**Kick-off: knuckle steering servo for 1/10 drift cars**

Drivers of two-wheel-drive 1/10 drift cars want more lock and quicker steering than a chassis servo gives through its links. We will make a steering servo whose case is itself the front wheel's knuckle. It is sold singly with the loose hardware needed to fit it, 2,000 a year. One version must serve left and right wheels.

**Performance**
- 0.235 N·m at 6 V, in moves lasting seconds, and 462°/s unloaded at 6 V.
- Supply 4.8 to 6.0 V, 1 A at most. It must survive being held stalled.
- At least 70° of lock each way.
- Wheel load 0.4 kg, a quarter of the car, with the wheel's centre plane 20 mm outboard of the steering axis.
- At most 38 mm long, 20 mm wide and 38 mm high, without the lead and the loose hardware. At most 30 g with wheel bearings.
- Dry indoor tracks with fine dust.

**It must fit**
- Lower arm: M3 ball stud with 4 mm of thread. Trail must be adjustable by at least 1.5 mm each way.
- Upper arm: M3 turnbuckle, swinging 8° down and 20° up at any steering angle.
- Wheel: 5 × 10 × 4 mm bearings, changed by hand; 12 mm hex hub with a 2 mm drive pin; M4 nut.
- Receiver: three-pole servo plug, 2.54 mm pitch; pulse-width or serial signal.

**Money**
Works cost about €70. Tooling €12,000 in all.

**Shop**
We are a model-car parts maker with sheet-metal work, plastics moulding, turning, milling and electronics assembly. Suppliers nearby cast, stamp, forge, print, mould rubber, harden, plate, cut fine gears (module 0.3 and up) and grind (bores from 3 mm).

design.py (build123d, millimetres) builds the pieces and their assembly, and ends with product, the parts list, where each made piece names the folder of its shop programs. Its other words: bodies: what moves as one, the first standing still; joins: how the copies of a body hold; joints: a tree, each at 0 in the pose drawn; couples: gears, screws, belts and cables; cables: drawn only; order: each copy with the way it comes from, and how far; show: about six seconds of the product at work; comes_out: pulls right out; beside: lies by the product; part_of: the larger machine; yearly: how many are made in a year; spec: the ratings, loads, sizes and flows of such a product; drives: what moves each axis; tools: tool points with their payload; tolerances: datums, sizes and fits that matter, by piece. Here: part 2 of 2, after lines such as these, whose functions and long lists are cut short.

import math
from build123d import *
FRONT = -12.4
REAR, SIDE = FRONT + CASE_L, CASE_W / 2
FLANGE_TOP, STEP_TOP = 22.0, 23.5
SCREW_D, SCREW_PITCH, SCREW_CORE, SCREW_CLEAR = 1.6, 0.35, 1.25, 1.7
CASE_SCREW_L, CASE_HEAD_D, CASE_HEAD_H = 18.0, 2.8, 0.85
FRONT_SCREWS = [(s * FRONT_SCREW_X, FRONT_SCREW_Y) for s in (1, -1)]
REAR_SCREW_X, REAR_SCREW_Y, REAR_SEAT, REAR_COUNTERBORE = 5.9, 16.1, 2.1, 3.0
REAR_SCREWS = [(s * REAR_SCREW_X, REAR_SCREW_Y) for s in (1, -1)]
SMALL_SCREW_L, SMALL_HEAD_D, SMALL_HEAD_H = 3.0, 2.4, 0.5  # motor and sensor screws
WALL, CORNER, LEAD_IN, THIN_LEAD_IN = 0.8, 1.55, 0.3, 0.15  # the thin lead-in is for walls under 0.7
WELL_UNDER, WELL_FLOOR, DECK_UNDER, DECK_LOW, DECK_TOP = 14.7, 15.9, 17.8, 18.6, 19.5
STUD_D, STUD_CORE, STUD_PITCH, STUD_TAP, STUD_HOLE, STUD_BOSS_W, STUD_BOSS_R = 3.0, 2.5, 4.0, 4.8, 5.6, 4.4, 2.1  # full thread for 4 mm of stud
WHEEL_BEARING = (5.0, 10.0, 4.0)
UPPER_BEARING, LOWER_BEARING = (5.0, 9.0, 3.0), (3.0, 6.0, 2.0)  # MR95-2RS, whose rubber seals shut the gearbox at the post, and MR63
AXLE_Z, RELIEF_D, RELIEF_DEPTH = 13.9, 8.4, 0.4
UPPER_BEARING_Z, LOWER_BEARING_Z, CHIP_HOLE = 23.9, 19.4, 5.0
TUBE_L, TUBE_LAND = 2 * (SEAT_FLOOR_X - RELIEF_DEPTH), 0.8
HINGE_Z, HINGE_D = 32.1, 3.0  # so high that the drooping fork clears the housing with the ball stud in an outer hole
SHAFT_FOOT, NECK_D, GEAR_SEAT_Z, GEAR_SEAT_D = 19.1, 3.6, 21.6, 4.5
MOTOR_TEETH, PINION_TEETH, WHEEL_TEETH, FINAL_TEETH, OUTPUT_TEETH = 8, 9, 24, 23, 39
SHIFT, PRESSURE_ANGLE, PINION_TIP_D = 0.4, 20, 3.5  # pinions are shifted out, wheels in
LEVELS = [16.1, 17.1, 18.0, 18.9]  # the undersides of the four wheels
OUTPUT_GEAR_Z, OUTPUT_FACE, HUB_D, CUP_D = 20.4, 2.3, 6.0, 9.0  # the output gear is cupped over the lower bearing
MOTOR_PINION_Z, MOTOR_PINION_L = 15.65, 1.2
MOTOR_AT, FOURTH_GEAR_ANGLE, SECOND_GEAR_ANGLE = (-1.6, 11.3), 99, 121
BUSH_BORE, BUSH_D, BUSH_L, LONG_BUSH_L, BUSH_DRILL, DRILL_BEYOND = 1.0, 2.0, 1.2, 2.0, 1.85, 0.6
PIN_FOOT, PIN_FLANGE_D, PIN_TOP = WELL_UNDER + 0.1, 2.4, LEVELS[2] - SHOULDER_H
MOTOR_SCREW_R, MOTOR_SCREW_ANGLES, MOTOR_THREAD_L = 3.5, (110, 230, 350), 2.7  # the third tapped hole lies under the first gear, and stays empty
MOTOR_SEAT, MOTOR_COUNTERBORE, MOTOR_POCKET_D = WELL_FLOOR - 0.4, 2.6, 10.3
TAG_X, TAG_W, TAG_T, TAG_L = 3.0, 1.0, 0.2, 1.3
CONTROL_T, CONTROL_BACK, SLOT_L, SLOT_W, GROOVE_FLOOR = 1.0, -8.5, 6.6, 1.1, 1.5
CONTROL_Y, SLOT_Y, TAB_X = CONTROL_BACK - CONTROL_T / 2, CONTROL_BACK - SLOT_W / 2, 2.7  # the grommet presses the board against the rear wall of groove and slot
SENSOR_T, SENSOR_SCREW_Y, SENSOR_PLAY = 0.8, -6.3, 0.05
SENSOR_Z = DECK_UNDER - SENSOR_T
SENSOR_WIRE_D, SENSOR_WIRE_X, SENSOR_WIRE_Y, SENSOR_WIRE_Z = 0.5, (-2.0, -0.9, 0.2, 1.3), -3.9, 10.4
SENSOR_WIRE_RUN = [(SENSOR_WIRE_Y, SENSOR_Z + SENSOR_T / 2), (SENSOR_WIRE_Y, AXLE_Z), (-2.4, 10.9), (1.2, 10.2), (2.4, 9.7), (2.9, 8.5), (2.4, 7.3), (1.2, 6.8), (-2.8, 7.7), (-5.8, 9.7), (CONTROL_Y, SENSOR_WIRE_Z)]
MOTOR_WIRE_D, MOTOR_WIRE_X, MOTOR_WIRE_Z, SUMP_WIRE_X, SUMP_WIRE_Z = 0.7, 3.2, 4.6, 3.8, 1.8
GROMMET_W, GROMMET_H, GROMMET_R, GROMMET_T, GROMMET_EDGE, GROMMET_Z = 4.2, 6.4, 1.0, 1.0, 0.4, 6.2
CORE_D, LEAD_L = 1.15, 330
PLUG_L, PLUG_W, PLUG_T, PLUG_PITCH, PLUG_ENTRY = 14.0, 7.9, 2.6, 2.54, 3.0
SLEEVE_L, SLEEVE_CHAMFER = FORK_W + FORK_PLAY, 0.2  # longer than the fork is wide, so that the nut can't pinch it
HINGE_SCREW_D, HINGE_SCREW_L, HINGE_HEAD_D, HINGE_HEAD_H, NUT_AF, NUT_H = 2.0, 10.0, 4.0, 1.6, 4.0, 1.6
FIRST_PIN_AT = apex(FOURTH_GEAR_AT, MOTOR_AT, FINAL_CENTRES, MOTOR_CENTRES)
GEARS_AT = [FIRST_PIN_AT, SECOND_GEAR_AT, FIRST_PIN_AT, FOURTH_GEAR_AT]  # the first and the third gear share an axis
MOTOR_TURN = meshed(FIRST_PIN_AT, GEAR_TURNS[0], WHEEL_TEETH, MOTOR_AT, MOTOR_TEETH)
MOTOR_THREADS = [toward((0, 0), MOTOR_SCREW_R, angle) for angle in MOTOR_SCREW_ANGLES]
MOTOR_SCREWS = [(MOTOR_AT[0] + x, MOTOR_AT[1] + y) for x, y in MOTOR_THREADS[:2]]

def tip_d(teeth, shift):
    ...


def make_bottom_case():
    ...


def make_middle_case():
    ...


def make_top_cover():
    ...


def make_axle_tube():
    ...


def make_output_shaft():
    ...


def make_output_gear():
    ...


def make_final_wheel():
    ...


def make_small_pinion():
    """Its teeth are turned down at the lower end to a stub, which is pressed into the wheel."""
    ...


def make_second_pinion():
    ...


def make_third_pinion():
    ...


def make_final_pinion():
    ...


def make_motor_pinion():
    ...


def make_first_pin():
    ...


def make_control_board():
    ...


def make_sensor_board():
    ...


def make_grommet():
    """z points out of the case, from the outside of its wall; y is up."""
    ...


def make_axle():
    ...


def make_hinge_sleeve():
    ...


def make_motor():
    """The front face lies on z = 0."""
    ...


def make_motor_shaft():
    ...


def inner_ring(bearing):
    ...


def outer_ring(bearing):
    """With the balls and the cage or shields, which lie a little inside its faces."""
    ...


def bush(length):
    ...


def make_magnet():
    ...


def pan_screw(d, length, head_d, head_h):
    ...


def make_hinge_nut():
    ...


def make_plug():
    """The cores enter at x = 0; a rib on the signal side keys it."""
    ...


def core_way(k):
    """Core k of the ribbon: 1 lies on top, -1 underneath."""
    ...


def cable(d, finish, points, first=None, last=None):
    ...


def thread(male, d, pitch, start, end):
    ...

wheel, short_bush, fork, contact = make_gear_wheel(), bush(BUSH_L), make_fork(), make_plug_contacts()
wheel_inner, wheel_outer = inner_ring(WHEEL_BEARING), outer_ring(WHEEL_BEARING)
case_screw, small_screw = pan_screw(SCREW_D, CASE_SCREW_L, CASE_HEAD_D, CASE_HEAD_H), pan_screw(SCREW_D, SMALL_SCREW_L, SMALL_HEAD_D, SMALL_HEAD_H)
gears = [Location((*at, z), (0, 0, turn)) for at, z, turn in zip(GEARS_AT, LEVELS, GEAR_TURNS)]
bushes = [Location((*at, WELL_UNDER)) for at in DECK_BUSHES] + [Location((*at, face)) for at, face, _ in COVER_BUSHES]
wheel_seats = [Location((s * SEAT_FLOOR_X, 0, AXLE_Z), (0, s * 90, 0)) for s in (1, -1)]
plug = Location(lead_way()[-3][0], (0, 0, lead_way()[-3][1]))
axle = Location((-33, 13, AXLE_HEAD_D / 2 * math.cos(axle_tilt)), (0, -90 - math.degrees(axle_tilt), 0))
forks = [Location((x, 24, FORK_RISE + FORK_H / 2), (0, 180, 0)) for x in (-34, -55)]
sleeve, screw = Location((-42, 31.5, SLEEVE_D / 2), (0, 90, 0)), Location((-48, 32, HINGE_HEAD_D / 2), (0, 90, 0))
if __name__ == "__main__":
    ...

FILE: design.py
    assembly = Compound(children=[
        Location() * make_bottom_case(),  # Bottom case-1
        Location() * make_middle_case(),  # Middle case-1
        Location() * make_top_cover(),  # Top cover-1
        *[Location((x, y, FLANGE_TOP)) * case_screw for x, y in FRONT_SCREWS],  # Case screw
        *[Location((x, y, REAR_SEAT), (180, 0, 0)) * case_screw for x, y in REAR_SCREWS],  # Case screw
        Location((-TUBE_L / 2, 0, AXLE_Z), (0, 90, 0)) * make_axle_tube(),  # Axle tube-1
        *[seat * wheel_outer for seat in wheel_seats],  # Wheel bearing outer
        *[seat * wheel_inner for seat in wheel_seats],  # Wheel bearing inner
        Location((0, 0, SHAFT_FOOT)) * make_output_shaft(),  # Output shaft-1
        Location((0, 0, OUTPUT_GEAR_Z)) * make_output_gear(),  # Output gear-1
        Location((0, 0, SHAFT_FOOT)) * make_magnet(),  # Sensor magnet-1
        Location((0, 0, UPPER_BEARING_Z)) * outer_ring(UPPER_BEARING),  # Upper bearing outer-1
        Location((0, 0, UPPER_BEARING_Z)) * inner_ring(UPPER_BEARING),  # Upper bearing inner-1
        Location((0, 0, LOWER_BEARING_Z)) * outer_ring(LOWER_BEARING),  # Lower bearing outer-1
        Location((0, 0, LOWER_BEARING_Z)) * inner_ring(LOWER_BEARING),  # Lower bearing inner-1
        Location((*FIRST_PIN_AT, PIN_FOOT)) * make_first_pin(),  # First pin-1
        *[place * short_bush for place in bushes[:4]],  # Bush
        bushes[4] * bush(LONG_BUSH_L),  # Long bush-1
        *[gear * wheel for gear in gears[:3]],  # Gear wheel
        gears[3] * make_final_wheel(),  # Final wheel-1
        gears[0] * make_small_pinion(),  # Small pinion-1
        gears[1] * make_second_pinion(),  # Second pinion-1
        gears[2] * make_third_pinion(),  # Third pinion-1
        gears[3] * make_final_pinion(),  # Final pinion-1
        Location((*MOTOR_AT, WELL_UNDER)) * make_motor(),  # Motor-1
        Location((*MOTOR_AT, WELL_UNDER)) * make_motor_shaft(),  # Motor shaft-1
        Location((*MOTOR_AT, MOTOR_PINION_Z), (0, 0, MOTOR_TURN)) * make_motor_pinion(),  # Motor pinion-1
        *[Location((x, y, MOTOR_SEAT)) * small_screw for x, y in MOTOR_SCREWS],  # Small screw
        Location((0, SENSOR_SCREW_Y, SENSOR_Z), (180, 0, 0)) * small_screw,  # Small screw-3
        Location((0, 0, SENSOR_Z)) * make_sensor_board(),  # Sensor board-1
        Location((0, CONTROL_BACK, 0), (90, 0, 0)) * make_control_board(),  # Control board-1
        Location((0, FRONT, GROMMET_Z), (90, 0, 0)) * make_grommet(),  # Grommet-1
        plug * make_plug(),  # Plug-1
        *[plug * Location((0, k * PLUG_PITCH, 0)) * contact for k in (1, 0, -1)],  # Plug contact
        axle * make_axle(),  # Axle-1
        *[place * fork for place in forks],  # Fork
        sleeve * make_hinge_sleeve(),  # Hinge sleeve-1
        screw * pan_screw(HINGE_SCREW_D, HINGE_SCREW_L, HINGE_HEAD_D, HINGE_HEAD_H),  # Hinge screw-1
        screw * Location((0, 0, -SLEEVE_L - NUT_H), (0, 0, 30)) * make_hinge_nut(),  # Hinge nut-1
    ])

ANODISED, HARD_STEEL = "#17181b anodised aluminium", "case-hardening steel 16MnCr5"
TEMPERED_STEEL = "alloy steel 42CrMo4"  # the bar comes at 40 HRC, and is cut as it is
MOTOR_NAME = "coreless servo motor 10 x 12, knurled shaft 1, 6 V, 18700 rpm, stall 2.4 mN m at 0.8 A"  # a size that motor makers build to order for servos
PLUG_NAME = "servo plug, Futaba J, 3 crimp sockets at 2.54, 3 A"
WHEEL_BEARING_NAME, UPPER_BEARING_NAME, LOWER_BEARING_NAME = "ball bearing MR105ZZ, 5 x 10 x 4", "sealed ball bearing MR95-2RS, 5 x 9 x 3", "ball bearing MR63, 3 x 6 x 2"
ABOVE, BELOW = [0, 0, 1], [0, 0, -1]
COMPOUND_GEARS = [("first gear", "Small pinion-1", "Gear wheel-1"), ("second gear", "Second pinion-1", "Gear wheel-2"), ("third gear", "Third pinion-1", "Gear wheel-3"), ("fourth gear", "Final pinion-1", "Final wheel-1")]
IN_DECK, IN_COVER = ["First pin-1", "Bush-1", "Bush-2"], ["Bush-3", "Bush-4", "Long bush-1"]

product = {
    "name": "Knuckle steering servo for a 1/10 drift car",
    "yearly": 2000,
    "pieces": {
        "Bottom case": {"folder": "bottom_case", "material": "aluminium 6061-T6", "finish": ANODISED},
        "Middle case": {"folder": "middle_case", "material": "aluminium 6061-T6", "finish": ANODISED},
        "Top cover": {"folder": "top_cover", "material": "aluminium 6061-T6", "finish": ANODISED},
        "Axle tube": {"folder": "axle_tube", "material": "aluminium 6061-T6", "finish": "aluminium"},
        "Output shaft": {"folder": "output_shaft", "material": "stainless steel 303", "finish": "stainless steel"},  # not magnetic, for the sensor
        "Output gear": {"folder": "output_gear", "material": HARD_STEEL, "finish": "steel"},
        "Gear wheel": {"folder": "gear_wheel", "material": HARD_STEEL, "finish": "steel"},
        "Final wheel": {"folder": "final_wheel", "material": HARD_STEEL, "finish": "steel"},
        "Small pinion": {"folder": "small_pinion", "material": TEMPERED_STEEL, "finish": "steel"},  # the least loaded; its bore can't be ground after hardening
        "Second pinion": {"folder": "second_pinion", "material": HARD_STEEL, "finish": "steel"},
        "Third pinion": {"folder": "third_pinion", "material": HARD_STEEL, "finish": "steel"},
        "Final pinion": {"folder": "final_pinion", "material": HARD_STEEL, "finish": "steel"},
        "Motor pinion": {"folder": "motor_pinion", "material": "brass C360", "finish": "brass"},
        "First pin": {"folder": "first_pin", "material": "phosphor bronze", "finish": "bronze"},
        "Control board": {"folder": "control_board", "material": "FR4", "finish": "green plastic"},
        "Sensor board": {"folder": "sensor_board", "material": "FR4", "finish": "green plastic"},
        "Grommet": {"folder": "grommet", "material": "rubber NBR", "finish": "#3c3c3e rubber"},
        "Axle": {"folder": "axle", "material": TEMPERED_STEEL, "finish": "blackened steel"},
        "Fork": {"folder": "fork", "material": "PA6-GF30", "finish": "black plastic"},
        "Hinge sleeve": {"folder": "hinge_sleeve", "material": "stainless steel 420", "finish": "stainless steel"},
        "Motor": {"bought": MOTOR_NAME, "material": "steel", "finish": "nickel", "grams": 4.1,
                  "threads": [thread(False, SCREW_D, SCREW_PITCH, (x, y, 0), (x, y, -MOTOR_THREAD_L)) for x, y in MOTOR_THREADS]},
        "Motor shaft": {"bought": MOTOR_NAME, "material": "stainless steel", "finish": "steel", "grams": 0.1},
        "Wheel bearing outer": {"bought": WHEEL_BEARING_NAME, "material": "bearing steel", "finish": "steel", "grams": 0.85},
        "Wheel bearing inner": {"bought": WHEEL_BEARING_NAME, "material": "bearing steel", "finish": "steel", "grams": 0.35},
        "Upper bearing outer": {"bought": UPPER_BEARING_NAME, "material": "bearing steel", "finish": "steel", "grams": 0.4},
        "Upper bearing inner": {"bought": UPPER_BEARING_NAME, "material": "bearing steel", "finish": "steel", "grams": 0.2},
        "Lower bearing outer": {"bought": LOWER_BEARING_NAME, "material": "bearing steel", "finish": "steel", "grams": 0.14},
        "Lower bearing inner": {"bought": LOWER_BEARING_NAME, "material": "bearing steel", "finish": "steel", "grams": 0.06},
        "Bush": {"bought": "oiled sintered bronze bush 1 x 2 x 1.2", "material": "sintered bronze", "finish": "bronze", "grams": 0.02},
        "Long bush": {"bought": "oiled sintered bronze bush 1 x 2 x 2", "material": "sintered bronze", "finish": "bronze", "grams": 0.03},
        "Sensor magnet": {"bought": "NdFeB disc magnet 2 x 1, magnetised across", "material": "neodymium", "finish": "nickel", "grams": 0.024},
        "Case screw": {"bought": "miniature pan head screw M1.6 x 18, cross recess PH0, JCIS 10-70 type 3", "material": "steel", "finish": "blackened steel", "grams": 0.26,
                       "threads": [thread(True, SCREW_D, SCREW_PITCH, (0, 0, 0), (0, 0, -CASE_SCREW_L))]},
        "Small screw": {"bought": "miniature pan head screw M1.6 x 3, cross recess PH0, JCIS 10-70 type 1", "material": "stainless steel", "finish": "stainless steel", "grams": 0.05,
                        "threads": [thread(True, SCREW_D, SCREW_PITCH, (0, 0, 0), (0, 0, -SMALL_SCREW_L))]},
        "Hinge screw": {"bought": "ISO7045 M2x10"},
        "Hinge nut": {"bought": "ISO4032 M2"},
        "Plug": {"bought": PLUG_NAME, "material": "nylon", "finish": "black plastic", "grams": 0.2},
        "Plug contact": {"bought": PLUG_NAME, "material": "brass", "finish": "gold", "grams": 0.06},
    },
    "bodies": {
        "case": ["Middle case-1"],
        "output": ["Output shaft-1", "Output gear-1", "Sensor magnet-1", "Upper bearing inner-1", "Lower bearing inner-1"],
        **{name: [pinion, wheel] for name, pinion, wheel in COMPOUND_GEARS},
        "rotor": ["Motor shaft-1", "Motor pinion-1"],
        "outboard bearing": ["Wheel bearing outer-1"],
        "inboard bearing": ["Wheel bearing outer-2"],
        "outboard race": ["Wheel bearing inner-1"],
        "inboard race": ["Wheel bearing inner-2"],
    },
    "joins": [
        *[[copy, "Middle case-1", "press"] for copy in (*IN_DECK, "Axle tube-1")],
        *[[copy, "Top cover-1", "press"] for copy in IN_COVER],
        *[[copy, "Output shaft-1", "press"] for copy in ("Output gear-1", "Upper bearing inner-1")],  # the lower bearing is a push fit, shut in between neck and seat
        ["Sensor magnet-1", "Output shaft-1", "glue"],
        *[[wheel, pinion, "press"] for _, pinion, wheel in COMPOUND_GEARS],
        ["Motor pinion-1", "Motor shaft-1", "press"],
    ],
    "joints": [
        {"name": "steering", "type": "hinge", "on": "case", "moves": "output", "at": [0, 0, UPPER_BEARING_Z], "axis": ABOVE, "range": [-180, 180]},  # no mechanical stop
        *[{"name": name, "type": "hinge", "on": "case", "moves": name, "at": [*at, z + 1], "axis": ABOVE} for (name, _, _), at, z in zip(COMPOUND_GEARS, GEARS_AT, LEVELS)],
        {"name": "rotor", "type": "hinge", "on": "case", "moves": "rotor", "at": [*MOTOR_AT, WELL_UNDER], "axis": ABOVE},
        # The owner pushes the wheel bearings in and pulls them out by hand; in the car the axle's head and the hub keep them in
        {"name": "outboard bearing", "type": "slide", "on": "case", "moves": "outboard bearing", "at": [SIDE, 0, AXLE_Z], "axis": [1, 0, 0], "range": [0, WHEEL_BEARING[2]], "comes_out": True},
        {"name": "inboard bearing", "type": "slide", "on": "case", "moves": "inboard bearing", "at": [-SIDE, 0, AXLE_Z], "axis": [-1, 0, 0], "range": [0, WHEEL_BEARING[2]], "comes_out": True},
        {"name": "wheel", "type": "hinge", "on": "outboard bearing", "moves": "outboard race", "at": [SIDE - 2, 0, AXLE_Z], "axis": [1, 0, 0]},
        {"name": "wheel inboard", "type": "hinge", "on": "inboard bearing", "moves": "inboard race", "at": [2 - SIDE, 0, AXLE_Z], "axis": [1, 0, 0]},
    ],
    "couples": [
        {"follows": "fourth gear", "drive": "steering", "ratio": -OUTPUT_TEETH / PINION_TEETH, "between": ["Final pinion-1", "Output gear-1"]},
        {"follows": "third gear", "drive": "fourth gear", "ratio": -FINAL_TEETH / PINION_TEETH, "between": ["Third pinion-1", "Final wheel-1"]},
        {"follows": "second gear", "drive": "third gear", "ratio": -WHEEL_TEETH / PINION_TEETH, "between": ["Second pinion-1", "Gear wheel-3"]},
        {"follows": "first gear", "drive": "second gear", "ratio": -WHEEL_TEETH / PINION_TEETH, "between": ["Small pinion-1", "Gear wheel-2"]},
        {"follows": "rotor", "drive": "first gear", "ratio": -WHEEL_TEETH / MOTOR_TEETH, "between": ["Motor pinion-1", "Gear wheel-1"]},
    ],
    # Less 4% for lead, bridge and shunt, 2.4 mN m x 236.2 x 0.88 a mesh = 0.287 N m at stall at 6 V, and 0.23 at 4.8 V; 60 degrees take 0.126 and 0.158 s.
    "drives": [{"joint": "steering", "by": ["Motor-1", "Motor shaft-1"], "rated": 0.235, "peak": 0.28, "speed": 462, "brake": False}],
    "tools": [{"on": "Output shaft-1", "at": [0, 0, HINGE_Z], "payload_kg": 0.4}],
    # Supply: 4.8 to 6 V, 1 A, from the car's speed controller, on the red and the black core; the white core brings pulses or serial bus to the controller.
    # +3V3, 20 mA: from the regulator on the control board, for the controller and the angle sensor.
    # Motor, 0.77 A at stall: from the H-bridge of four 4 A MOSFETs, by two wires along the bottom case. A shunt under the bridge gives the controller the current,
    # which it caps at 0.9 A, for reversals at speed, and folds back to 0.3 A (0.7 W in the winding) after a second of stall.
    # Angle sensor: +3V3, I2C clock and data, and ground, by four wires up to the sensor board. It gives 14 bits over a full turn, so the magnet may lie at any angle:
    # the closed servo is held at neutral in a jig, and a command on the white core stores that reading as zero.
    # There is no brake and no stop button: resistors hold the bridge's low sides off until the controller drives them. Its firmware is not part of this design.
    "cables": [
        *[cable(CORE_D, f"{colour} plastic", core_way(k)) for k, colour in ((1, "white"), (0, "red"), (-1, "black"))],
        *[cable(MOTOR_WIRE_D, f"{colour} plastic", [(s * MOTOR_WIRE_X, CONTROL_Y, MOTOR_WIRE_Z), (s * SUMP_WIRE_X, -STUD_PITCH, MOTOR_WIRE_Z - 0.8), (s * SUMP_WIRE_X, 0, SUMP_WIRE_Z + 0.4), (s * SUMP_WIRE_X, 5.5, SUMP_WIRE_Z),
                                                    (MOTOR_AT[0] + s * TAG_X, MOTOR_AT[1], SUMP_WIRE_Z)], (0, 1, 0), (0, 1, 0)) for s, colour in ((1, "red"), (-1, "blue"))],
        *[cable(SENSOR_WIRE_D, f"{colour} plastic", [(x, y, z) for y, z in SENSOR_WIRE_RUN], (0, 0, -1), (0, -1, 0)) for x, colour in zip(SENSOR_WIRE_X, ("red", "yellow", "green", "black"))],
    ],
    # All seven M1.6 screws go in with thread locker, as does the hinge nut on the car; gears and pivots are greased
    "order": [
        {"put": ["Middle case-1"]},
        {"put": IN_DECK, "from": ABOVE, "travel": 10},
        {"put": ["Lower bearing outer-1", "Lower bearing inner-1"], "from": ABOVE, "travel": 10},
        {"put": ["Sensor board-1"], "from": BELOW, "travel": 15},
        {"put": ["Small screw-3"], "from": BELOW, "travel": 15},
        {"put": ["Axle tube-1"], "from": [1, 0, 0], "travel": 16},
        {"group": "motor", "steps": [{"put": ["Motor-1", "Motor shaft-1"]}, {"put": ["Motor pinion-1"], "from": ABOVE, "travel": 5}]},
        {"put": ["@motor"], "from": BELOW, "travel": 16},
        {"put": ["Small screw-1", "Small screw-2"], "from": ABOVE, "travel": 12},
        *[step for name, pinion, wheel in COMPOUND_GEARS for step in (
            {"group": name, "steps": [{"put": [wheel]}, {"put": [pinion], "from": ABOVE, "travel": 7}]},
            {"put": [f"@{name}"], "from": ABOVE, "travel": 10})],
        {"group": "output", "steps": [
            {"put": ["Output shaft-1"]},
            {"put": ["Upper bearing outer-1", "Upper bearing inner-1"], "from": BELOW, "travel": 10},
            {"put": ["Output gear-1"], "from": BELOW, "travel": 10},
            {"put": ["Sensor magnet-1"], "from": BELOW, "travel": 4}]},
        {"put": ["@output"], "from": ABOVE, "travel": 12},
        {"group": "cover", "steps": [{"put": ["Top cover-1"]}, {"put": IN_COVER, "from": BELOW, "travel": 8}]},
        {"put": ["@cover"], "from": ABOVE, "travel": 18},
        # the grommet is threaded on the lead, and the lead soldered to the board, before they go in together
        {"group": "lead", "steps": [{"put": ["Control board-1"]}, {"put": ["Grommet-1"], "from": [0, -1, 0], "travel": 6}]},
        {"put": ["@lead"], "from": BELOW, "travel": 18},
        {"put": ["Bottom case-1"], "from": BELOW, "travel": 12},
        {"put": ["Case screw-1", "Case screw-2"], "from": ABOVE, "travel": 30},
        {"put": ["Case screw-3", "Case screw-4"], "from": BELOW, "travel": 24},
        {"put": ["Wheel bearing outer-1", "Wheel bearing inner-1"], "from": [1, 0, 0], "travel": 8},
        {"put": ["Wheel bearing outer-2", "Wheel bearing inner-2"], "from": [-1, 0, 0], "travel": 8},
        {"put": ["Plug-1", "Plug contact-1", "Plug contact-2", "Plug contact-3"], "from": ABOVE, "travel": 10},
        {"group": "hinge bolt", "steps": [{"put": ["Hinge screw-1"]}, {"put": ["Hinge nut-1"], "from": [-1, 0, 0], "travel": 4}]},
        {"put": ["@hinge bolt"], "from": ABOVE, "travel": 10},
        {"put": ["Fork-1", "Fork-2", "Axle-1", "Hinge sleeve-1"], "from": ABOVE, "travel": 10},
    ],
    "show": [
        {"move": {"steering": 60, "wheel": 360, "wheel inboard": 360}, "seconds": 1},
        {"move": {"steering": -60, "wheel": 720, "wheel inboard": 720}, "seconds": 1.2},
        {"move": {"steering": 90, "wheel": 1080, "wheel inboard": 1080}, "seconds": 1.3},
        {"move": {"steering": -90, "wheel": 1440, "wheel inboard": 1440}, "seconds": 1.5},
        {"move": {"steering": 0, "wheel": 1800, "wheel inboard": 1800}, "seconds": 1},
    ],
    # The output gear is chucked on its teeth while its bore is ground, so that they run true on the shaft.
    # Gears and shafts are gauged, sorted into a smaller and a larger half and paired like with like, which leaves at least 0.008 of interference
    "tolerances": {"Output gear": {"datums": [[HUB_D / 2 - LEAD_IN, 0, UPPER_BEARING_Z - OUTPUT_GEAR_Z], [tip_d(OUTPUT_TEETH, -SHIFT) / 2, 0, OUTPUT_FACE / 2]],
                                   "features": [{"at": [GEAR_SEAT_D / 2, 0, OUTPUT_FACE], "size": "H6", "position": 0.02}]}},
    "beside": ["Axle-1", "Fork-1", "Fork-2", "Hinge sleeve-1", "Hinge screw-1", "Hinge nut-1"],
    "part_of": "1/10 radio-controlled drift car",
    "spec": {
        "grams": 20.7 + 2.4,
        "volts": 6,
        "watts": 4.8,
        "mates": [["Bottom case-1", "M3"], ["Axle-1", "M4"]],
        "loads": [{"joint": "steering", "newton_metres": 0.235}],
    },
}
